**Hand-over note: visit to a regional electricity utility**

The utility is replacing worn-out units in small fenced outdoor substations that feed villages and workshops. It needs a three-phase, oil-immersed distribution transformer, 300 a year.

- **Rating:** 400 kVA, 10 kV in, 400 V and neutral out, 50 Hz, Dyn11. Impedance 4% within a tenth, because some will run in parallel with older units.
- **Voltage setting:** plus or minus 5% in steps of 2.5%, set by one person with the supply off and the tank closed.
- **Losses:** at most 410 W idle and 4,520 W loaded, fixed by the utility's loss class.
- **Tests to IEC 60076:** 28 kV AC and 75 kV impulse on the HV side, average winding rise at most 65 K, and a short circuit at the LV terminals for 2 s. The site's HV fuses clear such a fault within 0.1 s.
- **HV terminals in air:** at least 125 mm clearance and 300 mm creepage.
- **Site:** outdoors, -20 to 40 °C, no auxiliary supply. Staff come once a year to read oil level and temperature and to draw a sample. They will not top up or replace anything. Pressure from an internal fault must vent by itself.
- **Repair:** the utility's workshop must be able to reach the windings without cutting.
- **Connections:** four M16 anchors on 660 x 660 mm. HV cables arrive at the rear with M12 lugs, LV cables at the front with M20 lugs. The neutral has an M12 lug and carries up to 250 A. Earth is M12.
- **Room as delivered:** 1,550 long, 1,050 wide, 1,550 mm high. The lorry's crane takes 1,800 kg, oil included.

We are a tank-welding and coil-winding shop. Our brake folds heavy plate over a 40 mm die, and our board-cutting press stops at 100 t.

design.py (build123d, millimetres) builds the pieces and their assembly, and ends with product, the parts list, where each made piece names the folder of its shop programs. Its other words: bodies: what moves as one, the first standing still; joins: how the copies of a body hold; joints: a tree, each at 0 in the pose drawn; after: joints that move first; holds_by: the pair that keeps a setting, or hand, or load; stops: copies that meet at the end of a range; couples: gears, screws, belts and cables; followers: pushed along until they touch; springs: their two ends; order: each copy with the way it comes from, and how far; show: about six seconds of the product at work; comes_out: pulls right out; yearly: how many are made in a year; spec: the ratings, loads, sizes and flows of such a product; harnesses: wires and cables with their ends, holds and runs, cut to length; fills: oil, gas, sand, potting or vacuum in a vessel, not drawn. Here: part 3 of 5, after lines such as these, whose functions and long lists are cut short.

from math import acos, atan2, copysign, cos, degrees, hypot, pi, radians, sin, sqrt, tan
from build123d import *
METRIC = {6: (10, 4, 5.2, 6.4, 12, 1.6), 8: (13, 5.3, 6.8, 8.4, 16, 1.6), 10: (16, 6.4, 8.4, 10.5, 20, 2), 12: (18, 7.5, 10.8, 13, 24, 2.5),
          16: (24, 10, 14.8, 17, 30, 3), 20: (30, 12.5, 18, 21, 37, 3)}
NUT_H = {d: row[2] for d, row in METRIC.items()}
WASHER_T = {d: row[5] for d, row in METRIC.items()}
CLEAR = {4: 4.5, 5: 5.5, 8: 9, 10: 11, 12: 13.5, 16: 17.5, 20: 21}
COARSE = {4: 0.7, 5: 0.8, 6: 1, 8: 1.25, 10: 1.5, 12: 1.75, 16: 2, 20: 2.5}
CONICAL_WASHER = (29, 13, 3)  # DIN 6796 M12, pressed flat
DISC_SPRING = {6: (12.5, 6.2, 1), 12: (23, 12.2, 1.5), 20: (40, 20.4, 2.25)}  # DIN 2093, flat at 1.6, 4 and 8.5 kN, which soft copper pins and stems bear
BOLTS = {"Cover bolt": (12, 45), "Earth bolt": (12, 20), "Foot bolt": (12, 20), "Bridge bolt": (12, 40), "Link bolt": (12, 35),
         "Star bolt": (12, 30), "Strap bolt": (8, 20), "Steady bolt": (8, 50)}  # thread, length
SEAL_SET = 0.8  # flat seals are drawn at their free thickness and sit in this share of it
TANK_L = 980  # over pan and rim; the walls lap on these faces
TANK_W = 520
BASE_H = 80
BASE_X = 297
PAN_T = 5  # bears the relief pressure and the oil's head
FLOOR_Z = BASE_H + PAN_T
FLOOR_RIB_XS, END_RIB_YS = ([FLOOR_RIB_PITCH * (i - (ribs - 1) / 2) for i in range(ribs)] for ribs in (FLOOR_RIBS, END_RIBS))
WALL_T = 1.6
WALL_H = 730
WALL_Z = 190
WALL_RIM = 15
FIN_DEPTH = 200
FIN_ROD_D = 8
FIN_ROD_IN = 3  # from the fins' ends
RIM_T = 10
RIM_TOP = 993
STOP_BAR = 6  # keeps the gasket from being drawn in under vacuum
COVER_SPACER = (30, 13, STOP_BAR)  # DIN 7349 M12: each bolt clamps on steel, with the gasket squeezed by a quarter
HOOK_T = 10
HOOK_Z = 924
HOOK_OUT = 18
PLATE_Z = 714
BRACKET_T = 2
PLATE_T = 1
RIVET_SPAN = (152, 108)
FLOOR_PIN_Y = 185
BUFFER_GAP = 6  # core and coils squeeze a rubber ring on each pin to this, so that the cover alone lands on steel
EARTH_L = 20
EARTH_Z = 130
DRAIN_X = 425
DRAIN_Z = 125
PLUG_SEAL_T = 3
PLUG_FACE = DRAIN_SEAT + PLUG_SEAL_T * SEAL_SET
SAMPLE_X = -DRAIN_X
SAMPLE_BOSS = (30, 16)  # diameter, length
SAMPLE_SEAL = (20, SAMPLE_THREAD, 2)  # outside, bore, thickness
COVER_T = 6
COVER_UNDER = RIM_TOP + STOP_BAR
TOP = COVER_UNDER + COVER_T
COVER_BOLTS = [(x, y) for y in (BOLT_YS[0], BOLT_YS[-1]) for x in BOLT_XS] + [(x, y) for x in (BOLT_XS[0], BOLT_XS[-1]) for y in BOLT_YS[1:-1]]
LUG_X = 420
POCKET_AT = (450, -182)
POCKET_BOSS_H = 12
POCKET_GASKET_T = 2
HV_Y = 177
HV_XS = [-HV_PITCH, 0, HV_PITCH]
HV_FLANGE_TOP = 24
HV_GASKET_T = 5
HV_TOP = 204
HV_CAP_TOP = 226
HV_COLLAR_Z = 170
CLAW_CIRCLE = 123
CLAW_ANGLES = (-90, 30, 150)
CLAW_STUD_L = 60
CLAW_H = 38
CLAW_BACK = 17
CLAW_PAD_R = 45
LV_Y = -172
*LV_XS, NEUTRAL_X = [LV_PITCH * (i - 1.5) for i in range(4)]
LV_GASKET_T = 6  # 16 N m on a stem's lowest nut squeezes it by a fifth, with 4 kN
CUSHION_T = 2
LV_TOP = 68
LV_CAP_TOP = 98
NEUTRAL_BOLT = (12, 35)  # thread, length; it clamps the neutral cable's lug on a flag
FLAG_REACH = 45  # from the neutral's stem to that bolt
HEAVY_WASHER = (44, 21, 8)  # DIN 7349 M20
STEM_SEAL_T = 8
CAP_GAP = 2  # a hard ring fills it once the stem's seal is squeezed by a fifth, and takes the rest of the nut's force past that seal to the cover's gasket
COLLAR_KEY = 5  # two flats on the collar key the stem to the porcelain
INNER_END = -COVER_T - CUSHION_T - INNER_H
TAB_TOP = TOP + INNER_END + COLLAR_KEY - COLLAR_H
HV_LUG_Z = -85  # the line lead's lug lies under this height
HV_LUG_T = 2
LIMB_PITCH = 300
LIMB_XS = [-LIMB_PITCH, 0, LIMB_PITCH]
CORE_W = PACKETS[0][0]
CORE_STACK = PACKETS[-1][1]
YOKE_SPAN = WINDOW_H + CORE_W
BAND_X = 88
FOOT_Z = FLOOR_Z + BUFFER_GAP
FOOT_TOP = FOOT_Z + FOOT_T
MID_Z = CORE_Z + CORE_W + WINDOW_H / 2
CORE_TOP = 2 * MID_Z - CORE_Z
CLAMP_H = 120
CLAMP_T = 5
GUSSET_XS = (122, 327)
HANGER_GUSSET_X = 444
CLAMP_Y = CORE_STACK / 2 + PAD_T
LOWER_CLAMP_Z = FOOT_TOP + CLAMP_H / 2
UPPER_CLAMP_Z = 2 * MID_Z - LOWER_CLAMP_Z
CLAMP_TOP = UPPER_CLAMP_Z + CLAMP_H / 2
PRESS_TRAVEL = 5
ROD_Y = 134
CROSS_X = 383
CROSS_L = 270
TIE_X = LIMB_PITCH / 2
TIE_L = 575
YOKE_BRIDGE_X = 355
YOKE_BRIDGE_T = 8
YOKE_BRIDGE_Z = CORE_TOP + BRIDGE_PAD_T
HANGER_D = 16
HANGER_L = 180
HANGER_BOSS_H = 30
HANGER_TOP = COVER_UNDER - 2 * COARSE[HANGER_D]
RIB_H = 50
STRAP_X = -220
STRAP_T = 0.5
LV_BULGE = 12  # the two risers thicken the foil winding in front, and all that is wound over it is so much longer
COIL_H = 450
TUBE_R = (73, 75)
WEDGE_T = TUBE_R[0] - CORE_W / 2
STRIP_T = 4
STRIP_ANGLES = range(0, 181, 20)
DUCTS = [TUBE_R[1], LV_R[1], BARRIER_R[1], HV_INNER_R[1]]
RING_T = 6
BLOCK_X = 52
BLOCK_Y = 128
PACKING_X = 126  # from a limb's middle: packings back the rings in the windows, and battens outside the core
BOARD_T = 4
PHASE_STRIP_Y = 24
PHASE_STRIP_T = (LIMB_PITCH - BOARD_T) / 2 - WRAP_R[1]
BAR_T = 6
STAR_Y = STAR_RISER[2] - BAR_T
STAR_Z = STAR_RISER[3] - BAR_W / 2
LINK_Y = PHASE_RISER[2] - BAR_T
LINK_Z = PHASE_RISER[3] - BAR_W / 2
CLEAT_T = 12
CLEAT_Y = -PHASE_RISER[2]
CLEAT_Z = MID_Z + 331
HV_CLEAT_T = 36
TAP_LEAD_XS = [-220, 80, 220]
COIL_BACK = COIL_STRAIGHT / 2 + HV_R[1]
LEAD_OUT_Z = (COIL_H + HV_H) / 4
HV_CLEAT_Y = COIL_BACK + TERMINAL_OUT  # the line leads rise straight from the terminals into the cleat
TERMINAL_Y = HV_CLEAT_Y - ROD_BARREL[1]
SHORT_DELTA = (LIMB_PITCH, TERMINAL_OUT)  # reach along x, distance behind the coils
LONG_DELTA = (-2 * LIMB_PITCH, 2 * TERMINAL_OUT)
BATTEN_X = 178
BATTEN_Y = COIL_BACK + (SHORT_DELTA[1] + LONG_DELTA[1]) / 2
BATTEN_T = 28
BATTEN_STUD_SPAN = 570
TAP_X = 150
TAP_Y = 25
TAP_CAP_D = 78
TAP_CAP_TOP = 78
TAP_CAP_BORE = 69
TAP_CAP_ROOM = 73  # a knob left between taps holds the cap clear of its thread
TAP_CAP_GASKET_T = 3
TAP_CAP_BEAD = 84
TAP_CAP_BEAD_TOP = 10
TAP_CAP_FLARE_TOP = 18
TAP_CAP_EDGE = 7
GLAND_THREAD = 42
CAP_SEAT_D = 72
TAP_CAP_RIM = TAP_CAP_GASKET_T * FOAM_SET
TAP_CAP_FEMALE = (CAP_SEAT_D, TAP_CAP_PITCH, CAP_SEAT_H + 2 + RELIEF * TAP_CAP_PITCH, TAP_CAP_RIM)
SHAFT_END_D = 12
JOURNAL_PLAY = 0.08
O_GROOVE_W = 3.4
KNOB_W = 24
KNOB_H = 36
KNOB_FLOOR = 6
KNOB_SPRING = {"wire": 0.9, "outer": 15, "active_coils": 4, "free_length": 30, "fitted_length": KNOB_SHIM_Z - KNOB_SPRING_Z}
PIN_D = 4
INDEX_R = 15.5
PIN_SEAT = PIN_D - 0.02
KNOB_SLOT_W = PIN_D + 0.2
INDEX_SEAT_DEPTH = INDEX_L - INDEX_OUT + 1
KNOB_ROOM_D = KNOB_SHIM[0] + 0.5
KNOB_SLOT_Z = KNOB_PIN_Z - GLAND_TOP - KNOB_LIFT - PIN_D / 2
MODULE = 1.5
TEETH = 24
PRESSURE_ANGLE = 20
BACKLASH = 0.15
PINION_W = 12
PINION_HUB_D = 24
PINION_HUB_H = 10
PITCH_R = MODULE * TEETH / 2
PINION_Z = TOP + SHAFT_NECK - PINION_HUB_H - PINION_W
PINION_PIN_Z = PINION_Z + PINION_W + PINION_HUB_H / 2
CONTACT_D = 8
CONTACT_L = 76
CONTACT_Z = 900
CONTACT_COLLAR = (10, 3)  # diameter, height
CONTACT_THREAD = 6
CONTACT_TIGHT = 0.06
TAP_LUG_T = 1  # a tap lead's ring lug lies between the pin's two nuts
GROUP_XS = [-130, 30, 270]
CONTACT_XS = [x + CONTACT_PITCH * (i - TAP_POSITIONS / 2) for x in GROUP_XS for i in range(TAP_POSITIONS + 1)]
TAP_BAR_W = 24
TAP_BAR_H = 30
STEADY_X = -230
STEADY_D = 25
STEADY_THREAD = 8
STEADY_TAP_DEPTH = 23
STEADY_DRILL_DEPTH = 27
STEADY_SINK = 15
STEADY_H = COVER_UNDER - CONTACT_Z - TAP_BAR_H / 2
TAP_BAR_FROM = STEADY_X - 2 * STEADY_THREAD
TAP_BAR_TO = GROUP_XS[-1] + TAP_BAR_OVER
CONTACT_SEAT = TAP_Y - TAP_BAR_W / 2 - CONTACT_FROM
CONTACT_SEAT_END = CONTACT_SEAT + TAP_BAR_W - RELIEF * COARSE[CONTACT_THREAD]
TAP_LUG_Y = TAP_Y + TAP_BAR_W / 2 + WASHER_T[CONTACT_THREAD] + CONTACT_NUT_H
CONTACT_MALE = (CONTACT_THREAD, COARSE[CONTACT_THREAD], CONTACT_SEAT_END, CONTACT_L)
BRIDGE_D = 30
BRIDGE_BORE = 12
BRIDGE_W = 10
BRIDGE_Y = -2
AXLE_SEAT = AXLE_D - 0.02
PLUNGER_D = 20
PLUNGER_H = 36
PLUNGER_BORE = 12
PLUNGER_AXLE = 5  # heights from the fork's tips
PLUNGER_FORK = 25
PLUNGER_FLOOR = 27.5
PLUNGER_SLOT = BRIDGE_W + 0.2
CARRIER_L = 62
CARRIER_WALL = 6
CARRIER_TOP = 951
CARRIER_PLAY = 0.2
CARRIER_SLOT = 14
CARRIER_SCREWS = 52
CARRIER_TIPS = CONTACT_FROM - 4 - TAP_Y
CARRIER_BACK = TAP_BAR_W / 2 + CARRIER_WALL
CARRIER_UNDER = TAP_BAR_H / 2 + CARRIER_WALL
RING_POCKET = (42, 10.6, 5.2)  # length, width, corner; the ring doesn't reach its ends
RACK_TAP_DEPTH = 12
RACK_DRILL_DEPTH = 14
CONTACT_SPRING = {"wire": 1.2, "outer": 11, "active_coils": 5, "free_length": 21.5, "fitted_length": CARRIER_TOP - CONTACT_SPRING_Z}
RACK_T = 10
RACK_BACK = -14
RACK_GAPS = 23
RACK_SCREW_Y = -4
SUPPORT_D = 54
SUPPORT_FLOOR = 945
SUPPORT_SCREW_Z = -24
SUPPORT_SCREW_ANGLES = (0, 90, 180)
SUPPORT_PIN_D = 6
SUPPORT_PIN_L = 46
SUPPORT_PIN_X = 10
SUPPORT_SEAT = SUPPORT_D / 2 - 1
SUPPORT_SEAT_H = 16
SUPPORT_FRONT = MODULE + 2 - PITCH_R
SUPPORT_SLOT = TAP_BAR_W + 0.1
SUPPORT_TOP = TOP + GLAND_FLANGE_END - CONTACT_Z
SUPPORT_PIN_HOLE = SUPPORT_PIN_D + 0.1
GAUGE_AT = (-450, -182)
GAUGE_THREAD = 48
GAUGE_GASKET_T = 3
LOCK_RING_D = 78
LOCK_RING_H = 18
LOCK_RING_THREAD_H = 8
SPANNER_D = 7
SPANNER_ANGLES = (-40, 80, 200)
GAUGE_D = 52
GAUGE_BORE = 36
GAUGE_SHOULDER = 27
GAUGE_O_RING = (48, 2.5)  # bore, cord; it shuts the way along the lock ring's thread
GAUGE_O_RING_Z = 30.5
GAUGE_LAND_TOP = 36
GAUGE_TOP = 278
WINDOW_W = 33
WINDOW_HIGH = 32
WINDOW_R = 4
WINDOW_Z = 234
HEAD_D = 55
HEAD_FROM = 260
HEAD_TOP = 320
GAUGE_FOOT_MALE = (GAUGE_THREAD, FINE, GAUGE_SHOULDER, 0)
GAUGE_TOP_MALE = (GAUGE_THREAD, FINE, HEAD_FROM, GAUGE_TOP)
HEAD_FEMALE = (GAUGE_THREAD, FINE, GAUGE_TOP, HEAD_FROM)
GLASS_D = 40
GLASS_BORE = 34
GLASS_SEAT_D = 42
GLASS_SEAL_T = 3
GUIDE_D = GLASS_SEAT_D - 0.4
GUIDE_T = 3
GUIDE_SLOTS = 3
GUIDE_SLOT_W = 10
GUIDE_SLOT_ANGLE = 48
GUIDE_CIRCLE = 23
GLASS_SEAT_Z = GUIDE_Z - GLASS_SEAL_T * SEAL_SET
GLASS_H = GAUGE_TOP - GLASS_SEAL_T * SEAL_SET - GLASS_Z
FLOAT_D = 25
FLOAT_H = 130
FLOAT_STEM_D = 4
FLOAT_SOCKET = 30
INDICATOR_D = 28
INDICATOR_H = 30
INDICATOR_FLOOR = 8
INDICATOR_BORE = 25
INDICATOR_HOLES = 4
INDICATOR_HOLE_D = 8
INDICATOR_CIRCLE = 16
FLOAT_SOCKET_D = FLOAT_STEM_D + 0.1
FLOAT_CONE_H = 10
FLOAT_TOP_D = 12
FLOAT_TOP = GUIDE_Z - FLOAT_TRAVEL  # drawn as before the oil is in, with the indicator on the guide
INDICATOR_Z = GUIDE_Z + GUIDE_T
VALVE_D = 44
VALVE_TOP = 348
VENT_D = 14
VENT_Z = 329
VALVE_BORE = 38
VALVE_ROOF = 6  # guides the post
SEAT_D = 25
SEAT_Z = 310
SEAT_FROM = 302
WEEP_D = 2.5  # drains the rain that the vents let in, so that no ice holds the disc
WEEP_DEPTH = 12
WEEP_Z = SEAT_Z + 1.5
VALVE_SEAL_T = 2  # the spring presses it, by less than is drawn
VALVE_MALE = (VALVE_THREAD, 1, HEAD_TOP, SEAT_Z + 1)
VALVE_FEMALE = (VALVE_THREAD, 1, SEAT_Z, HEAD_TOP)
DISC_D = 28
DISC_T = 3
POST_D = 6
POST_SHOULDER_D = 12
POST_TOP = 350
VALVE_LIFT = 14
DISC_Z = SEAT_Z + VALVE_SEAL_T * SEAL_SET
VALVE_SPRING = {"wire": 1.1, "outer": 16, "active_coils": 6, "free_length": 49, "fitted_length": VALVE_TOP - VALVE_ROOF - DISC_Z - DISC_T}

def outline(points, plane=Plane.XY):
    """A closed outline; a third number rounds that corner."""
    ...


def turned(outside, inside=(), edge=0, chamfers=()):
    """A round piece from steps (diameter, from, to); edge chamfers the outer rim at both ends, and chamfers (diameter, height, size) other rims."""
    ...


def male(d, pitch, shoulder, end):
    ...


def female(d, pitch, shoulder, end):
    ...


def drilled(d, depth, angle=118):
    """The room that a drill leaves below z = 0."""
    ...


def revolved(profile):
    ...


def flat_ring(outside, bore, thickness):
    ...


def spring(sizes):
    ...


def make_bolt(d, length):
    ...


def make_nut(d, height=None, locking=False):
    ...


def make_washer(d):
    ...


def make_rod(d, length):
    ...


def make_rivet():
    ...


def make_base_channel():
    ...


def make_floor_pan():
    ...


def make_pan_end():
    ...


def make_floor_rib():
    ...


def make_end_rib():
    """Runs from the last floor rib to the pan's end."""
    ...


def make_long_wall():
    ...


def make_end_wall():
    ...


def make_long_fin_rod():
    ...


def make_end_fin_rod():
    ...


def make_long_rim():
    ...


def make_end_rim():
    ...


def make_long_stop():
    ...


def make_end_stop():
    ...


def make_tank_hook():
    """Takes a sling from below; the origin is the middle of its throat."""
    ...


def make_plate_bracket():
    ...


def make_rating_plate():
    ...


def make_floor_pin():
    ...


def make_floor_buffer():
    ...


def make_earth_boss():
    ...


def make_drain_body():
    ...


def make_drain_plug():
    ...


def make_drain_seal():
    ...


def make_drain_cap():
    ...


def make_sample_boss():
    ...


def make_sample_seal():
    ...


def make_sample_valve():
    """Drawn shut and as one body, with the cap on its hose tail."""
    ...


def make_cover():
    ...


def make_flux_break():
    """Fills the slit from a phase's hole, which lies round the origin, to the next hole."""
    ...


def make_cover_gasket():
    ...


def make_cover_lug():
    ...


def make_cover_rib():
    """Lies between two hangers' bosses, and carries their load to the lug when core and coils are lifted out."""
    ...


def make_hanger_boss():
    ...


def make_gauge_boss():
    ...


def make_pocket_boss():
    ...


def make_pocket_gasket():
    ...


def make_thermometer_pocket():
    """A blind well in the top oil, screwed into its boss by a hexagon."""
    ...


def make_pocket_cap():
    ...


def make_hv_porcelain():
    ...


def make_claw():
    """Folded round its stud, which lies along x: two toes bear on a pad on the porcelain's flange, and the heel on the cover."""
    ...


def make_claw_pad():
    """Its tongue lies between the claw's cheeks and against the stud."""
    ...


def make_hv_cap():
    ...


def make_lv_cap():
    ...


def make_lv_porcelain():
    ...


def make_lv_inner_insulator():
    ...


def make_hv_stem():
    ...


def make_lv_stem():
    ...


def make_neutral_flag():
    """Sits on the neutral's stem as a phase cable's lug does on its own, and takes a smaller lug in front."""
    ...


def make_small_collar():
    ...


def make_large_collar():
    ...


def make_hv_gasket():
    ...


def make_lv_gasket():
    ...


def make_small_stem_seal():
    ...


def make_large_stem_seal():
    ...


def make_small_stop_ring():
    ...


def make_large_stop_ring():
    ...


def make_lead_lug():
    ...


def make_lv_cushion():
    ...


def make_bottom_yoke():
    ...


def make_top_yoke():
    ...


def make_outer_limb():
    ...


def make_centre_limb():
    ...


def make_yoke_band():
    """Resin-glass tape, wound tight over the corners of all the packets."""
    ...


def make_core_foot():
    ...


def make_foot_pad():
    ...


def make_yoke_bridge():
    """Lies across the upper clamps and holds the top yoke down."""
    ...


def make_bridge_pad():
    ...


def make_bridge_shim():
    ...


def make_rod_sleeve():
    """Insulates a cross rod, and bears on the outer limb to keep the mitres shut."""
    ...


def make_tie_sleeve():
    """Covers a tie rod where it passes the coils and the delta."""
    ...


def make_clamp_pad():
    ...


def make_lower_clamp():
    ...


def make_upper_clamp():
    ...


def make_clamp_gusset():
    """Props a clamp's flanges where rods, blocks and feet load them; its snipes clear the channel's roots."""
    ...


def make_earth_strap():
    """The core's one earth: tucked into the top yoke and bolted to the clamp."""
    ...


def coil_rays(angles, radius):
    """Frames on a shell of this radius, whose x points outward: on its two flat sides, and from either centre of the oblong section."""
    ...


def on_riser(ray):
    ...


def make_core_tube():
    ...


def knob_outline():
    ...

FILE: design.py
def make_tap_knob():
    """A pointer grip that slides on the shaft's cross pin and is sprung down onto its index pin."""
    with BuildPart() as piece:
        extrude(knob_outline(), KNOB_H, dir=(0, 0, 1))
        with Locations((0, 0, KNOB_H)):
            CounterBoreHole(SHAFT_END_D / 2, KNOB_ROOM_D / 2, KNOB_H - KNOB_FLOOR)
        with Locations(Pos(0, -INDEX_R) * Rot(180, 0, 0)):
            add(drilled(PIN_SEAT, INDEX_SEAT_DEPTH, 140), mode=Mode.SUBTRACT)
        with BuildSketch(Plane.XY.offset(KNOB_SLOT_Z)):  # its floor ends the lift
            Rectangle(KNOB_W, KNOB_SLOT_W)
        extrude(amount=KNOB_H, mode=Mode.SUBTRACT)
    return piece.part


def make_knob_spring():
    return spring(KNOB_SPRING)


def make_tap_cap():
    """A smooth, polished cup with a flared foot."""
    rim, r, bead_r = TAP_CAP_RIM, TAP_CAP_D / 2, TAP_CAP_BEAD / 2
    with BuildPart() as piece:
        add(revolved([(0, rim), (bead_r, rim), (bead_r, TAP_CAP_BEAD_TOP, 6), (r, TAP_CAP_FLARE_TOP, 10), (r, TAP_CAP_TOP, TAP_CAP_EDGE), (0, TAP_CAP_TOP)]))
        add(turned([(TAP_CAP_BORE, rim, TAP_CAP_ROOM), *female(*TAP_CAP_FEMALE)]), mode=Mode.SUBTRACT)
    return piece.part


def make_tap_cap_gasket():
    return flat_ring(TAP_CAP_BEAD + 2, CAP_SEAT_D + 1, TAP_CAP_GASKET_T)


def make_pinion():
    base_r, root_r, tip_r = PITCH_R * cos(radians(PRESSURE_ANGLE)), PITCH_R - 1.25 * MODULE, PITCH_R + MODULE

    def flank_point(r, side):
        involute = [tan(a) - a for a in (radians(PRESSURE_ANGLE), acos(min(base_r / r, 1)))]
        angle = side * ((pi * MODULE / 2 - BACKLASH) / (2 * PITCH_R) + involute[0] - involute[1])
        return r * cos(angle), r * sin(angle)

    radii = [base_r + (tip_r - base_r) * i / 5 for i in range(6)]
    with BuildSketch() as tooth:
        with BuildLine():
            for side in (1, -1):
                Spline([flank_point(r, side) for r in radii])
            ThreePointArc(flank_point(tip_r, 1), (tip_r, 0), flank_point(tip_r, -1))
            Polyline(flank_point(base_r, 1), flank_point(root_r - 1, 1), flank_point(root_r - 1, -1), flank_point(base_r, -1))
        make_face()
    with BuildPart() as piece:
        with BuildSketch():
            Circle(root_r)
            with PolarLocations(0, TEETH):
                add(tooth.sketch)
        extrude(amount=PINION_W)
        add(turned([(PINION_HUB_D, PINION_W, PINION_W + PINION_HUB_H)]))
        Hole(SHAFT_END_D / 2)
        with Locations(Plane.YZ), Locations((0, PINION_PIN_Z - PINION_Z)):
            Hole(PIN_D / 2)
    return piece.part


def support_blank():
    return turned([(SUPPORT_D, -TAP_BAR_H / 2, SUPPORT_TOP)], [(GLAND_THREAD, SUPPORT_FLOOR - CONTACT_Z, SUPPORT_TOP)], chamfers=[(GLAND_THREAD, SUPPORT_TOP, 1)])


def make_tap_support():
    """Hangs the bar from the gland; open in front, where the rack passes. Its origin is on the bar's axis."""
    with BuildPart() as piece:
        add(support_blank())
        with Locations((0, SUPPORT_FRONT, SUPPORT_FLOOR - CONTACT_Z)):
            Box(SUPPORT_D, SUPPORT_D, SUPPORT_TOP, align=(Align.CENTER, Align.MAX, Align.MIN), mode=Mode.SUBTRACT)
        Box(SUPPORT_D, SUPPORT_SLOT, TAP_BAR_H, mode=Mode.SUBTRACT)
        with Locations(Plane.XZ), GridLocations(2 * SUPPORT_PIN_X, 0, 2, 1):
            Hole(SUPPORT_PIN_HOLE / 2)
        with Locations([Rot(0, 0, a) * Pos(SUPPORT_SEAT, 0, SUPPORT_TOP) for a in SUPPORT_SCREW_ANGLES]):  # flats for the screws' heads
            Box(SUPPORT_D, SUPPORT_D, SUPPORT_SEAT_H, align=(Align.MIN, Align.CENTER, Align.MAX), mode=Mode.SUBTRACT)
        with Locations([Rot(0, 0, a) * Pos(SUPPORT_SEAT, 0, TOP + SUPPORT_SCREW_Z - CONTACT_Z) * Rot(0, 90, 0) for a in SUPPORT_SCREW_ANGLES]):
            Hole(CLEAR[5] / 2, SUPPORT_SEAT / 2)
    return piece.part


def make_support_pin():
    return turned([(SUPPORT_PIN_D, -SUPPORT_PIN_L / 2, SUPPORT_PIN_L / 2)])


def make_tap_bar():
    with BuildPart() as piece:
        with BuildSketch(Plane.YZ.offset(TAP_BAR_FROM)):
            Rectangle(TAP_BAR_W, TAP_BAR_H)
        extrude(amount=TAP_BAR_TO - TAP_BAR_FROM)
        with Locations((STEADY_X, 0)):
            Hole(CLEAR[STEADY_THREAD] / 2)
        with Locations(Plane.XZ):
            with Locations([(x, 0) for x in CONTACT_XS]):
                Hole(CONTACT_D / 2)
            with Locations((TAP_X, 0)), GridLocations(2 * SUPPORT_PIN_X, 0, 2, 1):
                Hole(SUPPORT_PIN_HOLE / 2)
    return piece.part


def make_steady_post():
    """Hangs the bar's long end from the cover."""
    with BuildPart() as piece:
        add(turned([(STEADY_D, 0, STEADY_H)]))
        with Locations(Pos(0, 0, STEADY_H), Rot(180, 0, 0)):
            Hole(STEADY_THREAD / 2, STEADY_TAP_DEPTH)
            add(drilled(STEADY_THREAD - COARSE[STEADY_THREAD], STEADY_DRILL_DEPTH), mode=Mode.SUBTRACT)
        with Locations((0, 0, STEADY_H)):  # room for the stud's weld
            CounterSinkHole(STEADY_THREAD / 2, STEADY_SINK / 2, STEADY_TAP_DEPTH, 90)
    return piece.part


def make_contact_pin():
    """Pressed through the bar up to its collar, and held there by a nut."""
    (collar_d, collar_h), seat_d = CONTACT_COLLAR, CONTACT_D + CONTACT_TIGHT
    return turned([(CONTACT_D, 0, CONTACT_SEAT - collar_h), (collar_d, CONTACT_SEAT - collar_h, CONTACT_SEAT), (seat_d, CONTACT_SEAT, CONTACT_SEAT_END), *male(*CONTACT_MALE)],
                  chamfers=[(CONTACT_D, 0, 0.8), (seat_d, CONTACT_SEAT_END, 0.6), (CONTACT_THREAD, CONTACT_L, 0.6)])


def make_carrier():
    """Wraps the bar and the contacts' tips, and guides its plunger; y and z count from the bar's axis."""
    side, high, slot = TAP_BAR_W / 2 + CARRIER_PLAY, TAP_BAR_H / 2 + CARRIER_PLAY, CARRIER_SLOT / 2
    tips, front, back, under, top = CARRIER_TIPS, CARRIER_TIPS - CARRIER_WALL, CARRIER_BACK, CARRIER_UNDER, CARRIER_TOP - CONTACT_Z
    section = [(front, -under), (back, -under), (back, -slot), (side, -slot), (side, -high), (-side, -high), (-side, -slot), (tips, -slot),
               (tips, slot), (-side, slot), (-side, high), (side, high), (side, slot), (back, slot), (back, under), (-side, under), (-side, top), (front, top)]
    with BuildPart() as piece:
        extrude(outline(section, Plane.YZ), CARRIER_L / 2, both=True)
        with BuildSketch():
            with Locations((0, BRIDGE_Y - TAP_Y)):
                RectangleRounded(*RING_POCKET)
                Circle(PLUNGER_D / 2)
        extrude(amount=top, mode=Mode.SUBTRACT)
        with Locations((0, RACK_SCREW_Y - TAP_Y, top)), GridLocations(CARRIER_SCREWS, 0, 2, 1):
            Hole(4 / 2, RACK_TAP_DEPTH)
            add(drilled(4 - COARSE[4], RACK_DRILL_DEPTH, 140), mode=Mode.SUBTRACT)
    return piece.part


def make_contact_ring():
    return turned([(BRIDGE_D, -BRIDGE_W / 2, BRIDGE_W / 2)], [(BRIDGE_BORE, -BRIDGE_W / 2, BRIDGE_W / 2)], edge=0.5)


def plunger_blank():
    return turned([(PLUNGER_D - 0.2, 0, PLUNGER_H)], [(PLUNGER_BORE, PLUNGER_FLOOR, PLUNGER_H)], edge=0.5)

def make_plunger():
    """A fork whose axle presses inside the loose ring, which so rolls over a pin and settles on two. Of metal, so that the spring has the ring's potential."""
    with BuildPart() as piece:
        add(plunger_blank())
        Box(PLUNGER_D, PLUNGER_SLOT, 2 * PLUNGER_FORK, mode=Mode.SUBTRACT)
        with Locations(Plane.XZ), Locations((0, PLUNGER_AXLE)):
            Hole(AXLE_SEAT / 2)
    return piece.part


def make_rack():
    """Joins the three carriers and closes their spring bores; its pitch line is y = 0."""
    pitch_y, slope, half_gap = TAP_Y - PITCH_R, tan(radians(PRESSURE_ANGLE)), pi * MODULE / 4
    root, tip = -1.25 * MODULE, MODULE
    gap = outline([(-half_gap - root * slope, root), (half_gap + root * slope, root), (half_gap + tip * slope, tip), (-half_gap - tip * slope, tip)])
    with BuildPart() as piece:
        with BuildSketch():
            with Locations((GROUP_XS[0] - CARRIER_L / 2, tip)):
                Rectangle(GROUP_XS[-1] - GROUP_XS[0] + CARRIER_L, pitch_y + tip - RACK_BACK, align=(Align.MIN, Align.MAX))
            with Locations((TAP_X, 0)), GridLocations(pi * MODULE, 0, RACK_GAPS, 1):
                add(gap, mode=Mode.SUBTRACT)
            with Locations([(x, RACK_SCREW_Y - pitch_y) for x in GROUP_XS]), GridLocations(CARRIER_SCREWS, 0, 2, 1):
                Circle(CLEAR[4] / 2, mode=Mode.SUBTRACT)
        extrude(amount=RACK_T)
    return piece.part


def make_contact_spring():
    return spring(CONTACT_SPRING)


# ======== Oil gauge and relief valve

def make_gauge_gasket():
    return flat_ring(LOCK_RING_D - 4, GAUGE_THREAD, GAUGE_GASKET_T)


def make_gauge_lock_ring():
    with BuildPart() as piece:
        add(turned([(LOCK_RING_D, 0, LOCK_RING_H)], [(GAUGE_THREAD, 0, LOCK_RING_THREAD_H), (GAUGE_D, LOCK_RING_THREAD_H, LOCK_RING_H)],
                   edge=1.5, chamfers=[(GAUGE_D, LOCK_RING_H, 0.8)]))
        with Locations([Rot(0, 0, a) * Pos(LOCK_RING_D / 2, 0, LOCK_RING_H / 2) * Rot(0, 90, 0) for a in SPANNER_ANGLES]):
            add(drilled(SPANNER_D, SPANNER_D), mode=Mode.SUBTRACT)  # for a hook spanner
    return piece.part


def make_gauge_tube():
    with BuildPart() as piece:
        add(turned([*male(*GAUGE_FOOT_MALE), (GAUGE_D - JOURNAL_PLAY, GAUGE_SHOULDER, GAUGE_LAND_TOP),
                    (GAUGE_D, GAUGE_LAND_TOP, HEAD_FROM), *male(*GAUGE_TOP_MALE)],
                   [(GAUGE_BORE, 0, GLASS_SEAT_Z), (GLASS_SEAT_D, GLASS_SEAT_Z, GAUGE_TOP)], edge=1))
        with BuildSketch(Plane.XY.offset(GAUGE_O_RING_Z)):
            Circle(GAUGE_D)
            Circle(GAUGE_O_RING[0] / 2, mode=Mode.SUBTRACT)
        extrude(amount=O_GROOVE_W / 2, both=True, mode=Mode.SUBTRACT)
        with BuildSketch(Plane.XZ):
            with Locations((0, WINDOW_Z)):
                RectangleRounded(WINDOW_W, WINDOW_HIGH, WINDOW_R)
        extrude(amount=GAUGE_D, both=True, mode=Mode.SUBTRACT)
    return piece.part


def make_float_guide():
    with BuildPart() as piece:
        add(turned([(GUIDE_D, 0, GUIDE_T)], [(FLOAT_STEM_D + 0.3, 0, GUIDE_T)]))
        with BuildSketch():
            with PolarLocations(0, GUIDE_SLOTS):
                SlotArc(Edge.make_circle(GUIDE_CIRCLE / 2, start_angle=0, end_angle=GUIDE_SLOT_ANGLE), GUIDE_SLOT_W)
        extrude(amount=GUIDE_T, mode=Mode.SUBTRACT)
    return piece.part


def make_glass_seal():
    return flat_ring(GUIDE_D, GLASS_BORE, GLASS_SEAL_T)


def make_sight_glass():
    return turned([(GLASS_D, 0, GLASS_H)], [(GLASS_BORE, 0, GLASS_H)])


def make_float():
    """Its cone keeps the guide's slots open at the top of its travel."""
    r, socket_r = FLOAT_D / 2, FLOAT_SOCKET_D / 2
    return revolved([(0, -FLOAT_H), (r, -FLOAT_H, 4), (r, -FLOAT_CONE_H), (FLOAT_TOP_D / 2, 0), (socket_r, 0), (socket_r, -FLOAT_SOCKET), (0, -FLOAT_SOCKET)])


def make_float_stem():
    return turned([(FLOAT_STEM_D, -FLOAT_SOCKET, INDICATOR_Z + INDICATOR_FLOOR - FLOAT_TOP)])


def make_indicator():
    with BuildPart() as piece:
        add(turned([(INDICATOR_D, 0, INDICATOR_H)], [(FLOAT_SOCKET_D, 0, INDICATOR_FLOOR), (INDICATOR_BORE, INDICATOR_FLOOR, INDICATOR_H)]))
        with PolarLocations(INDICATOR_CIRCLE / 2, INDICATOR_HOLES):
            Hole(INDICATOR_HOLE_D / 2)
    return piece.part


def make_gauge_head():
    with BuildPart() as piece:
        add(turned([(HEAD_D, HEAD_FROM, HEAD_TOP)],
                   [*female(*HEAD_FEMALE), (GLASS_BORE, GAUGE_TOP, SEAT_FROM), (SEAT_D, SEAT_FROM, SEAT_Z), *female(*VALVE_FEMALE)], edge=1))
        with Locations(Pos(0, HEAD_D / 2, WEEP_Z) * BACK):
            Hole(WEEP_D / 2, WEEP_DEPTH)
    return piece.part


def make_valve_housing():
    with BuildPart() as piece:
        add(turned([*male(*VALVE_MALE), (VALVE_D, HEAD_TOP, VALVE_TOP)],
                   [(VALVE_BORE, SEAT_Z, VALVE_TOP - VALVE_ROOF), (POST_D, SEAT_Z, VALVE_TOP)], edge=0.8))
        with Locations(Plane.XZ, Plane.YZ), Locations((0, VENT_Z)):
            Hole(VENT_D / 2)
    return piece.part


def make_valve_disc():
    return turned([(POST_SHOULDER_D, SEAT_Z - 1, DISC_Z), (DISC_D, DISC_Z, DISC_Z + DISC_T),
                   (POST_SHOULDER_D, DISC_Z, VALVE_TOP - VALVE_ROOF - VALVE_LIFT), (POST_D - 0.1, DISC_Z, POST_TOP)], edge=0.5)


def make_valve_seal():
    return flat_ring(DISC_D, POST_SHOULDER_D, VALVE_SEAL_T)


def make_valve_spring():
    return spring(VALVE_SPRING)


# ======== Places. A seat has its z pointing out of the face that a washer, nut or head bears on.

UP, DOWN, FRONT, BACK, RIGHT, OVER = Rot(0, 0, 0), Rot(180, 0, 0), Rot(90, 0, 0), Rot(-90, 0, 0), Rot(0, 90, 0), Rot(0, 180, 0)
SIDES = (-1, 1)


def raised(seats, *heights):
    return [seat * Pos(0, 0, h) for h in heights for seat in seats]


def in_gap(start, thickness):
    """The middle of the gap in which a flat seal of this free thickness sits."""
    return start + thickness * SEAL_SET / 2


LONG_FACES = [Rot(0, 0, a) * Pos(0, TANK_W / 2, 0) for a in (180, 0)]  # front, back; y points out
END_FACES = [Rot(0, 0, a) * Pos(0, TANK_L / 2, 0) for a in (90, -90)]  # left, right
FIN_ROD_PLACES = [Pos(0, WALL_T + FIN_DEPTH + FIN_ROD_D / 2, WALL_Z + WALL_H / 2 + s * (WALL_H / 2 - WALL_RIM - FIN_ROD_IN)) * RIGHT for s in SIDES]
HOOKS = [face * Pos(s * (TANK_L + HOOK_T) / 2, HOOK_OUT, HOOK_Z) * Plane.YZ.location for face in LONG_FACES for s in SIDES]
PLATE = Pos(0, -TANK_W / 2 - WALL_T - FIN_DEPTH, PLATE_Z) * FRONT
RIVETS = [PLATE * Pos(s * RIVET_SPAN[0] / 2, t * RIVET_SPAN[1] / 2, BRACKET_T + PLATE_T) for s in SIDES for t in SIDES]
FLOOR_PINS = [Pos(s * LIMB_PITCH, t * FLOOR_PIN_Y, FLOOR_Z) for s in SIDES for t in SIDES]
EARTH = Pos(TANK_L / 2, 0, EARTH_Z) * RIGHT
DRAIN = Pos(DRAIN_X, -TANK_W / 2, DRAIN_Z) * FRONT
SAMPLE = Pos(SAMPLE_X, -TANK_W / 2, DRAIN_Z) * FRONT
GAUGE, POCKET, TAP = Pos(*GAUGE_AT, TOP), Pos(*POCKET_AT, TOP), Pos(TAP_X, TAP_Y, TOP)
HV, LV = [Pos(x, HV_Y, TOP) for x in HV_XS], [Pos(x, LV_Y, TOP) for x in (*LV_XS, NEUTRAL_X)]  # the neutral is the fourth
CLAWS = [hv * Rot(0, 0, a) * Pos(CLAW_CIRCLE / 2, 0, 0) for hv in HV for a in CLAW_ANGLES]
HV_TERMINALS, LV_TERMINALS = raised(HV, HV_CAP_TOP), raised(LV, LV_CAP_TOP + HEAVY_WASHER[2])
LV_OVER_LUGS = LV_TERMINALS[:3] + raised(LV_TERMINALS[3:], BAR_T)  # the neutral's flag lies in the lug's place
FLAG = LV_TERMINALS[3] * Pos(0, 0, NUT_H[20] + WASHER_T[20])
FLAG_SEATS = [FLAG * Pos(0, -FLAG_REACH, BAR_T), FLAG * Pos(0, -FLAG_REACH, 0) * DOWN]
LV_TABS = [Pos(x, LV_Y, TAB_TOP - BAR_T) * DOWN for x in (*LV_XS, NEUTRAL_X)]
LUG_SEATS = [seat * DOWN for seat in raised(HV, HV_LUG_Z - HV_LUG_T)]
COVER_SEATS, RIM_SEATS = [Pos(x, y, TOP) for x, y in COVER_BOLTS], [Pos(x, y, RIM_TOP - RIM_T) * DOWN for x, y in COVER_BOLTS]
CLAMP_FACES = [Rot(0, 0, a) * Pos(0, CLAMP_Y, 0) for a in (180, 0)]
FOOT_SEATS = [Pos(s * LIMB_PITCH, t * ROD_Y, FOOT_TOP + CLAMP_T) for t in SIDES for s in SIDES]
CROSS_RODS = [Pos(s * CROSS_X, 0, z) for z in (LOWER_CLAMP_Z, UPPER_CLAMP_Z) for s in SIDES]
CROSS_SEATS = [rod * way * Pos(0, 0, CLAMP_Y + CLAMP_T) for way in (FRONT, BACK) for rod in CROSS_RODS]
TIE_RODS = [Pos(s * TIE_X, t * ROD_Y, MID_Z) for t in SIDES for s in SIDES]
TIE_SEATS = [rod * way * Pos(0, 0, UPPER_CLAMP_Z - CLAMP_H / 2 + CLAMP_T - MID_Z) for way in (DOWN, UP) for rod in TIE_RODS]
LOWER_GUSSETS, UPPER_GUSSETS = ([face * Pos(s * x, CLAMP_T, z) * Plane.YZ.location for face in CLAMP_FACES for x in xs for s in SIDES]
                                for z, xs in ((LOWER_CLAMP_Z, GUSSET_XS), (UPPER_CLAMP_Z, (*GUSSET_XS, HANGER_GUSSET_X))))
HANGERS, BRIDGE_BOLTS = ([Pos(s * x, t * ROD_Y, 0) for t in SIDES for s in SIDES] for x in (LUG_X, YOKE_BRIDGE_X))
BRIDGE_TOP_SEATS, BRIDGE_UNDER_SEATS = raised(BRIDGE_BOLTS, YOKE_BRIDGE_Z + YOKE_BRIDGE_T), [p * DOWN for p in raised(BRIDGE_BOLTS, CLAMP_TOP - CLAMP_T)]
HANGER_TOP_SEATS, HANGER_UNDER_SEATS = raised(HANGERS, CLAMP_TOP), [p * DOWN for p in raised(HANGERS, CLAMP_TOP - CLAMP_T)]
STRAP_SEATS = [Pos(STRAP_X, -ROD_Y, CLAMP_TOP + STRAP_T), Pos(STRAP_X, -ROD_Y, CLAMP_TOP - CLAMP_T) * DOWN]
COILS = [Pos(x, 0, MID_Z) for x in LIMB_XS]
COIL_ENDS = [coil * way for way in (OVER, UP) for coil in COILS]  # bottom, top; z points out
TAP_SIDES = [1 if lead_x > limb_x else -1 for lead_x, limb_x in zip(TAP_LEAD_XS, LIMB_XS)]
DUCT_RAYS = [[ray for ray in coil_rays(STRIP_ANGLES, r) if r > TUBE_R[1] or not on_riser(ray)] for r in DUCTS]  # on the tube, the star riser stands for two strips
STRIPS = [coil * ray * Pos(STRIP_T / 2, 0, -COIL_H / 2) for coil in COILS for rays in DUCT_RAYS for ray in rays]
WEDGES = [coil * Rot(0, 0, a) * Pos(((CORE_STACK if a % 180 else CORE_W) + WEDGE_T) / 2, 0, -COIL_H / 2) for coil in COILS for a in range(0, 360, 90)]
BLOCKS = [end * Pos(s * BLOCK_X, y, COIL_H / 2 + RING_T) for end in COIL_ENDS for y in (-BLOCK_Y - LV_BULGE, BLOCK_Y) for s in SIDES]
PACKINGS, END_BATTENS = ([COILS[1] * way * Pos(s * x, 0, COIL_H / 2 + RING_T) for way in (DOWN, UP) for s in SIDES for x in xs[::s]]
                         for xs in ([PACKING_X, LIMB_PITCH - PACKING_X], [LIMB_PITCH + PACKING_X]))
PHASE_STRIPS = [Pos(s * TIE_X + u * (BOARD_T + PHASE_STRIP_T) / 2, t * PHASE_STRIP_Y, MID_Z - COIL_H / 2) for s in SIDES for u in SIDES for t in SIDES]
LINK_JOINTS = [Pos(x, LINK_Y + BAR_T / 2, LINK_Z) for x in LIMB_XS + LV_XS] + [Pos(NEUTRAL_X, STAR_Y - BAR_T / 2, STAR_Z)]
LINK_BOLT_SEATS, LINK_NUT_SEATS = ([joint * way * Pos(0, 0, BAR_T) for joint in LINK_JOINTS] for way in (FRONT, BACK))
STAR_NUT_SEATS, STAR_BOLT_SEATS = ([Pos(x, STAR_Y + BAR_T / 2, STAR_Z) * way * Pos(0, 0, BAR_T) for x in LIMB_XS] for way in (FRONT, BACK))
CLEAT_STUDS = [face * Pos(s * TIE_X, CLAMP_T, CLEAT_Z) * BACK for face in CLAMP_FACES for s in SIDES]
BATTEN_STUDS = [Pos(s * BATTEN_X, CLAMP_Y + CLAMP_T, MID_Z + t * BATTEN_STUD_SPAN / 2) * BACK for t in SIDES for s in SIDES]
CLEAT_SEATS, BATTEN_SEATS = (
    [stud * Pos(0, 0, y - CLAMP_Y - CLAMP_T) * way * Pos(0, 0, thickness / 2) for way in (DOWN, UP) for studs, y, thickness in rows for stud in studs]
    for rows in ([(CLEAT_STUDS[:2], CLEAT_Y, 2 * CLEAT_T + BAR_T), (CLEAT_STUDS[2:], HV_CLEAT_Y, HV_CLEAT_T)], [(BATTEN_STUDS, BATTEN_Y, BATTEN_T)]))
DELTAS = [Pos(x + across / 2, COIL_BACK + stand_off, MID_Z) for x, (across, stand_off) in zip(LIMB_XS, (SHORT_DELTA, SHORT_DELTA, LONG_DELTA))]
COIL_JOINTS = [end * Pos(0, TERMINAL_Y, LEAD_OUT_Z) for end in COIL_ENDS]
LEAD_SLEEVES = [end * BACK for end in raised(COIL_ENDS, LEAD_OUT_Z)]
STEADY_SEAT = Pos(STEADY_X, TAP_Y, CONTACT_Z - TAP_BAR_H / 2) * DOWN
SUPPORT_SEATS = [TAP * Rot(0, 0, a) * Pos(SUPPORT_SEAT, 0, SUPPORT_SCREW_Z) * RIGHT for a in SUPPORT_SCREW_ANGLES]
CONTACT_SEATS = [Pos(x, TAP_Y + TAP_BAR_W / 2, CONTACT_Z) * BACK for x in CONTACT_XS]
TAP_LUG_SEATS = [Pos(x, TAP_LUG_Y + TAP_LUG_T, CONTACT_Z) * BACK for x in CONTACT_XS]
BRIDGES = [Pos(x, BRIDGE_Y, 0) for x in GROUP_XS]


def terminal_washers(seats, d):
    """One on the cap, and the pair between which the cable's lug goes."""
    return raised(seats, 0, WASHER_T[d] + NUT_H[d], 2 * WASHER_T[d] + NUT_H[d])


if __name__ == "__main__":
    washer = {d: make_washer(d) for d in METRIC}
    nut = {d: make_nut(d) for d in METRIC}
    lock_nut = {d: make_nut(d, locking=True) for d in (6, 8, 10, 12, 16)}
    thin_nut = {d: make_nut(d, d / 2) for d in (12, 20)}
    lug_stack, tab_stack = WASHER_T[12] + DISC_SPRING[12][2], HEAVY_WASHER[2] + DISC_SPRING[20][2]
    small_stack, large_stack = (washers * WASHER_T[d] + NUT_H[d] + DISC_SPRING[d][2] for d, washers in ((12, 3), (20, 2)))  # up to the nut that clamps a cable's lug

    def at(places, piece):
        return [place * piece for place in places]

    assembly = Compound(children=[
        *at([Rot(0, 0, a) * Pos(0, BASE_X, BASE_H / 2) for a in (90, -90)], make_base_channel()),  # Base channel
        Pos(0, 0, BASE_H) * make_floor_pan(),  # Floor pan-1
        *at([face * Pos(0, 0, BASE_H) * FRONT for face in END_FACES], make_pan_end()),  # Pan end
        *at([Pos(x, 0, FLOOR_Z) * Plane.YZ.location for x in FLOOR_RIB_XS], make_floor_rib()),  # Floor rib
        *at([face * Pos(y, -PAN_T, FLOOR_Z) * Plane.YZ.location for face in END_FACES for y in END_RIB_YS], make_end_rib()),  # End rib
        *at([face * Pos(-TANK_L / 2 - WALL_T, 0, WALL_Z) for face in LONG_FACES], make_long_wall()),  # Long wall
        *at([face * Pos(-TANK_W / 2, 0, WALL_Z) for face in END_FACES], make_end_wall()),  # End wall
        *at([face * rod for face in LONG_FACES for rod in FIN_ROD_PLACES], make_long_fin_rod()),  # Long fin rod
        *at([face * rod for face in END_FACES for rod in FIN_ROD_PLACES], make_end_fin_rod()),  # End fin rod
        *at(raised(LONG_FACES, RIM_TOP), make_long_rim()),  # Long rim
        *at(raised(END_FACES, RIM_TOP), make_end_rim()),  # End rim
        *at([face * Pos(0, -STOP_BAR / 2, RIM_TOP) for face in LONG_FACES], make_long_stop()),  # Long stop
        *at([face * Pos(0, -STOP_BAR / 2, RIM_TOP) for face in END_FACES], make_end_stop()),  # End stop
        *at(HOOKS, make_tank_hook()),  # Tank hook
        PLATE * make_plate_bracket(),  # Plate bracket-1
        PLATE * Pos(0, 0, BRACKET_T) * make_rating_plate(),  # Rating plate-1
        *at(RIVETS, make_rivet()),  # Plate rivet
        *at(FLOOR_PINS, make_floor_pin()),  # Floor pin
        *at(raised(FLOOR_PINS, BUFFER_GAP / 2), make_floor_buffer()),  # Floor buffer
        EARTH * make_earth_boss(),  # Earth boss-1
        EARTH * Pos(0, 0, EARTH_L + CONICAL_WASHER[2] / 2) * flat_ring(*CONICAL_WASHER),  # Earth washer-1
        EARTH * Pos(0, 0, EARTH_L + CONICAL_WASHER[2]) * make_bolt(*BOLTS["Earth bolt"]),  # Earth bolt-1
        DRAIN * make_drain_body(),  # Drain body-1
        DRAIN * make_drain_plug(),  # Drain plug-1
        DRAIN * Pos(0, 0, PLUG_FACE - PLUG_SEAL_T / 2) * make_drain_seal(),  # Drain seal-1
        DRAIN * make_drain_cap(),  # Drain cap-1
        SAMPLE * make_sample_boss(),  # Sample boss-1
        SAMPLE * Pos(0, 0, in_gap(SAMPLE_BOSS[1], SAMPLE_SEAL[2])) * make_sample_seal(),  # Sample seal-1
        SAMPLE * make_sample_valve(),  # Sample valve-1

        Pos(0, 0, TOP) * make_cover(),  # Cover-1
        *at(raised(LV[:3], -COVER_T / 2), make_flux_break()),  # Flux break
        Pos(0, 0, RIM_TOP + STOP_BAR / 2) * make_cover_gasket(),  # Cover gasket-1
        *at(raised(COVER_SEATS, -COVER_T - STOP_BAR / 2), flat_ring(*COVER_SPACER)),  # Cover spacer
        *at(raised(COVER_SEATS, WASHER_T[12]), make_bolt(*BOLTS["Cover bolt"])),  # Cover bolt
        *at(COVER_SEATS + RIM_SEATS, washer[12]),  # Cover washer
        *at(raised(RIM_SEATS, WASHER_T[12]), nut[12]),  # Cover nut
        *at([Pos(s * LUG_X, 0, TOP) * FRONT for s in SIDES], make_cover_lug()),  # Cover lug
        *at([Pos(s * LUG_X, 0, COVER_UNDER - RIB_H) for s in SIDES], make_cover_rib()),  # Cover rib
        *at(raised(HANGERS, COVER_UNDER - HANGER_BOSS_H), make_hanger_boss()),  # Hanger boss
        GAUGE * make_gauge_boss(),  # Gauge boss-1
        POCKET * make_pocket_boss(),  # Pocket boss-1
        POCKET * Pos(0, 0, in_gap(POCKET_BOSS_H, POCKET_GASKET_T)) * make_pocket_gasket(),  # Pocket gasket-1
        POCKET * make_thermometer_pocket(),  # Thermometer pocket-1
        POCKET * make_pocket_cap(),  # Pocket cap-1

        *at(HV, make_hv_porcelain()),  # HV porcelain
        *at(HV, make_hv_cap()),  # HV cap
        *at(HV, make_hv_stem()),  # HV stem
        *at(raised(HV, in_gap(0, HV_GASKET_T)), make_hv_gasket()),  # HV gasket
        *at(raised(HV, HV_COLLAR_Z), make_small_collar()),  # Small collar
        *at(raised(HV, in_gap(HV_TOP, STEM_SEAL_T)), make_small_stem_seal()),  # Small stem seal
        *at(raised(HV, HV_TOP + CAP_GAP / 2), make_small_stop_ring()),  # Small stop ring
        *at(terminal_washers(HV_TERMINALS, 12), washer[12]),  # HV washer
        *at(raised(HV_TERMINALS, small_stack - DISC_SPRING[12][2] / 2) + raised(FLAG_SEATS[:1], lug_stack - DISC_SPRING[12][2] / 2),
            flat_ring(*DISC_SPRING[12])),  # Terminal spring washer
        *at(raised(HV_TERMINALS, WASHER_T[12], small_stack, small_stack + NUT_H[12]), nut[12]),  # HV nut
        *at(raised(HV, HV_LUG_Z) + raised(LUG_SEATS, lug_stack), nut[12]),  # Lead nut
        *at(LUG_SEATS, washer[12]),  # Lead washer
        *at(raised(LUG_SEATS, lug_stack - DISC_SPRING[12][2] / 2), flat_ring(*DISC_SPRING[12])),  # Small spring washer
        *at(raised(LUG_SEATS, lug_stack + NUT_H[12]), thin_nut[12]),  # Lead thin nut
        *at(raised(HV, HV_LUG_Z), make_lead_lug()),  # Lead lug
        *at([claw * Pos(CLAW_BACK, 0, 0) * RIGHT * Rot(0, 0, 180) for claw in CLAWS], make_claw()),  # Claw
        *at([claw * Pos(CLAW_PAD_R - CLAW_CIRCLE / 2, 0, HV_FLANGE_TOP) for claw in CLAWS], make_claw_pad()),  # Claw pad
        *at(raised(CLAWS, CLAW_STUD_L - COVER_T), make_rod(10, CLAW_STUD_L)),  # Claw stud
        *at(raised(CLAWS, CLAW_H), washer[10]),  # Claw washer
        *at(raised(CLAWS, CLAW_H + WASHER_T[10]), nut[10]),  # Claw nut
        *at(LV, make_lv_porcelain()),  # LV porcelain
        *at(LV, make_lv_cap()),  # LV cap
        *at(LV, make_lv_inner_insulator()),  # LV inner insulator
        *at(LV, make_lv_stem()),  # LV stem
        *at(raised(LV, in_gap(0, LV_GASKET_T)), make_lv_gasket()),  # LV gasket
        *at(raised(LV, -COVER_T - CUSHION_T / 2), make_lv_cushion()),  # LV cushion
        *at(raised(LV, INNER_END + COLLAR_KEY), make_large_collar()),  # Large collar
        *at(raised(LV, in_gap(LV_TOP, STEM_SEAL_T)), make_large_stem_seal()),  # Large stem seal
        *at(raised(LV, LV_TOP + CAP_GAP / 2), make_large_stop_ring()),  # Large stop ring
        *at(raised(LV_TERMINALS, -HEAVY_WASHER[2] / 2), flat_ring(*HEAVY_WASHER)),  # LV cap washer
        *at(raised(LV_TERMINALS, NUT_H[20]) + raised(LV_OVER_LUGS, NUT_H[20] + WASHER_T[20]), washer[20]),  # LV washer
        *at(raised(LV_TABS, HEAVY_WASHER[2] / 2), flat_ring(*HEAVY_WASHER)),  # LV foot washer
        *at(raised(LV_TABS, tab_stack - DISC_SPRING[20][2] / 2), flat_ring(*DISC_SPRING[20])),  # Large spring washer
        *at(raised(LV_OVER_LUGS, large_stack - DISC_SPRING[20][2] / 2), flat_ring(*DISC_SPRING[20])),  # LV spring washer
        *at(LV_TERMINALS + raised(LV_TABS, tab_stack) + raised(LV_OVER_LUGS, large_stack), nut[20]),  # LV nut
        *at(raised(LV_OVER_LUGS, large_stack + NUT_H[20]) + raised(LV_TABS, tab_stack + NUT_H[20]), thin_nut[20]),  # LV thin nut
        FLAG * make_neutral_flag(),  # Neutral flag-1
        *at(FLAG_SEATS, washer[12]),  # Neutral washer
        FLAG_SEATS[1] * Pos(0, 0, WASHER_T[12]) * make_bolt(*NEUTRAL_BOLT),  # Neutral bolt-1
        FLAG_SEATS[0] * Pos(0, 0, lug_stack) * nut[12],  # Neutral nut-1

        Pos(0, 0, MID_Z - YOKE_SPAN / 2) * make_bottom_yoke(),  # Bottom yoke-1
        Pos(0, 0, MID_Z + YOKE_SPAN / 2) * make_top_yoke(),  # Top yoke-1
        *at([COILS[0] * Rot(0, 90, 0), COILS[2] * Rot(0, -90, 0)], make_outer_limb()),  # Outer limb
        COILS[1] * RIGHT * make_centre_limb(),  # Centre limb-1
        *at([Pos(s * BAND_X, 0, MID_Z + t * YOKE_SPAN / 2) for t in SIDES for s in SIDES], make_yoke_band()),  # Yoke band
        *at([Pos(s * LIMB_PITCH, 0, FOOT_Z) for s in SIDES], make_core_foot()),  # Core foot
        *at([Pos(s * LIMB_PITCH, 0, FOOT_TOP) for s in SIDES], make_foot_pad()),  # Foot pad
        *at(raised(FOOT_SEATS, CONICAL_WASHER[2] / 2), flat_ring(*CONICAL_WASHER)),  # Foot washer
        *at(raised(FOOT_SEATS, CONICAL_WASHER[2]), make_bolt(*BOLTS["Foot bolt"])),  # Foot bolt
        *at([face * FRONT for face in raised(CLAMP_FACES, LOWER_CLAMP_Z, UPPER_CLAMP_Z)], make_clamp_pad()),  # Clamp pad
        *at(raised(CLAMP_FACES, LOWER_CLAMP_Z), make_lower_clamp()),  # Lower clamp
        *at(raised(CLAMP_FACES, UPPER_CLAMP_Z), make_upper_clamp()),  # Upper clamp
        *at(LOWER_GUSSETS + UPPER_GUSSETS, make_clamp_gusset()),  # Clamp gusset
        *at([rod * FRONT * Pos(0, 0, CROSS_L / 2) for rod in CROSS_RODS], make_rod(12, CROSS_L)),  # Cross rod
        *at([rod * FRONT for rod in CROSS_RODS], make_rod_sleeve()),  # Rod sleeve
        *at([Pos(s * YOKE_BRIDGE_X, 0, YOKE_BRIDGE_Z) for s in SIDES], make_yoke_bridge()),  # Yoke bridge
        *at(raised(BRIDGE_BOLTS, CLAMP_TOP), make_bridge_shim()),  # Bridge shim
        *at([Pos(s * YOKE_BRIDGE_X, 0, CORE_TOP) for s in SIDES], make_bridge_pad()),  # Bridge pad
        *at(BRIDGE_TOP_SEATS + BRIDGE_UNDER_SEATS, washer[12]),  # Bridge washer
        *at(raised(BRIDGE_TOP_SEATS, WASHER_T[12]), make_bolt(*BOLTS["Bridge bolt"])),  # Bridge bolt
        *at(raised(BRIDGE_UNDER_SEATS, WASHER_T[12]), lock_nut[12]),  # Bridge nut
        *at(CROSS_SEATS, washer[12]),  # Cross washer
        *at(raised(CROSS_SEATS, WASHER_T[12]), lock_nut[12]),  # Cross nut
        *at(raised(TIE_RODS, TIE_L / 2), make_rod(12, TIE_L)),  # Tie rod
        *at(raised(TIE_RODS, -PRESS_TRAVEL / 2), make_tie_sleeve()),  # Tie sleeve
        *at(raised(TIE_SEATS, CONICAL_WASHER[2] / 2), flat_ring(*CONICAL_WASHER)),  # Tie washer
        *at(raised(TIE_SEATS, CONICAL_WASHER[2]), lock_nut[12]),  # Tie nut
        *at(raised(HANGERS, HANGER_TOP), make_rod(HANGER_D, HANGER_L)),  # Hanger rod
        *at(HANGER_TOP_SEATS + HANGER_UNDER_SEATS, washer[16]),  # Hanger washer
        *at(raised(HANGER_TOP_SEATS, WASHER_T[16]), nut[16]),  # Hanger nut
        *at(raised(HANGER_UNDER_SEATS, WASHER_T[16]), lock_nut[16]),  # Hanger lock nut
        Pos(STRAP_X, 0, CLAMP_TOP) * make_earth_strap(),  # Earth strap-1
        *at(STRAP_SEATS, washer[8]),  # Strap washer
        STRAP_SEATS[0] * Pos(0, 0, WASHER_T[8]) * make_bolt(*BOLTS["Strap bolt"]),  # Strap bolt-1
        STRAP_SEATS[1] * Pos(0, 0, WASHER_T[8]) * lock_nut[8],  # Strap nut-1

        *at(COILS, make_core_tube()),  # Core tube
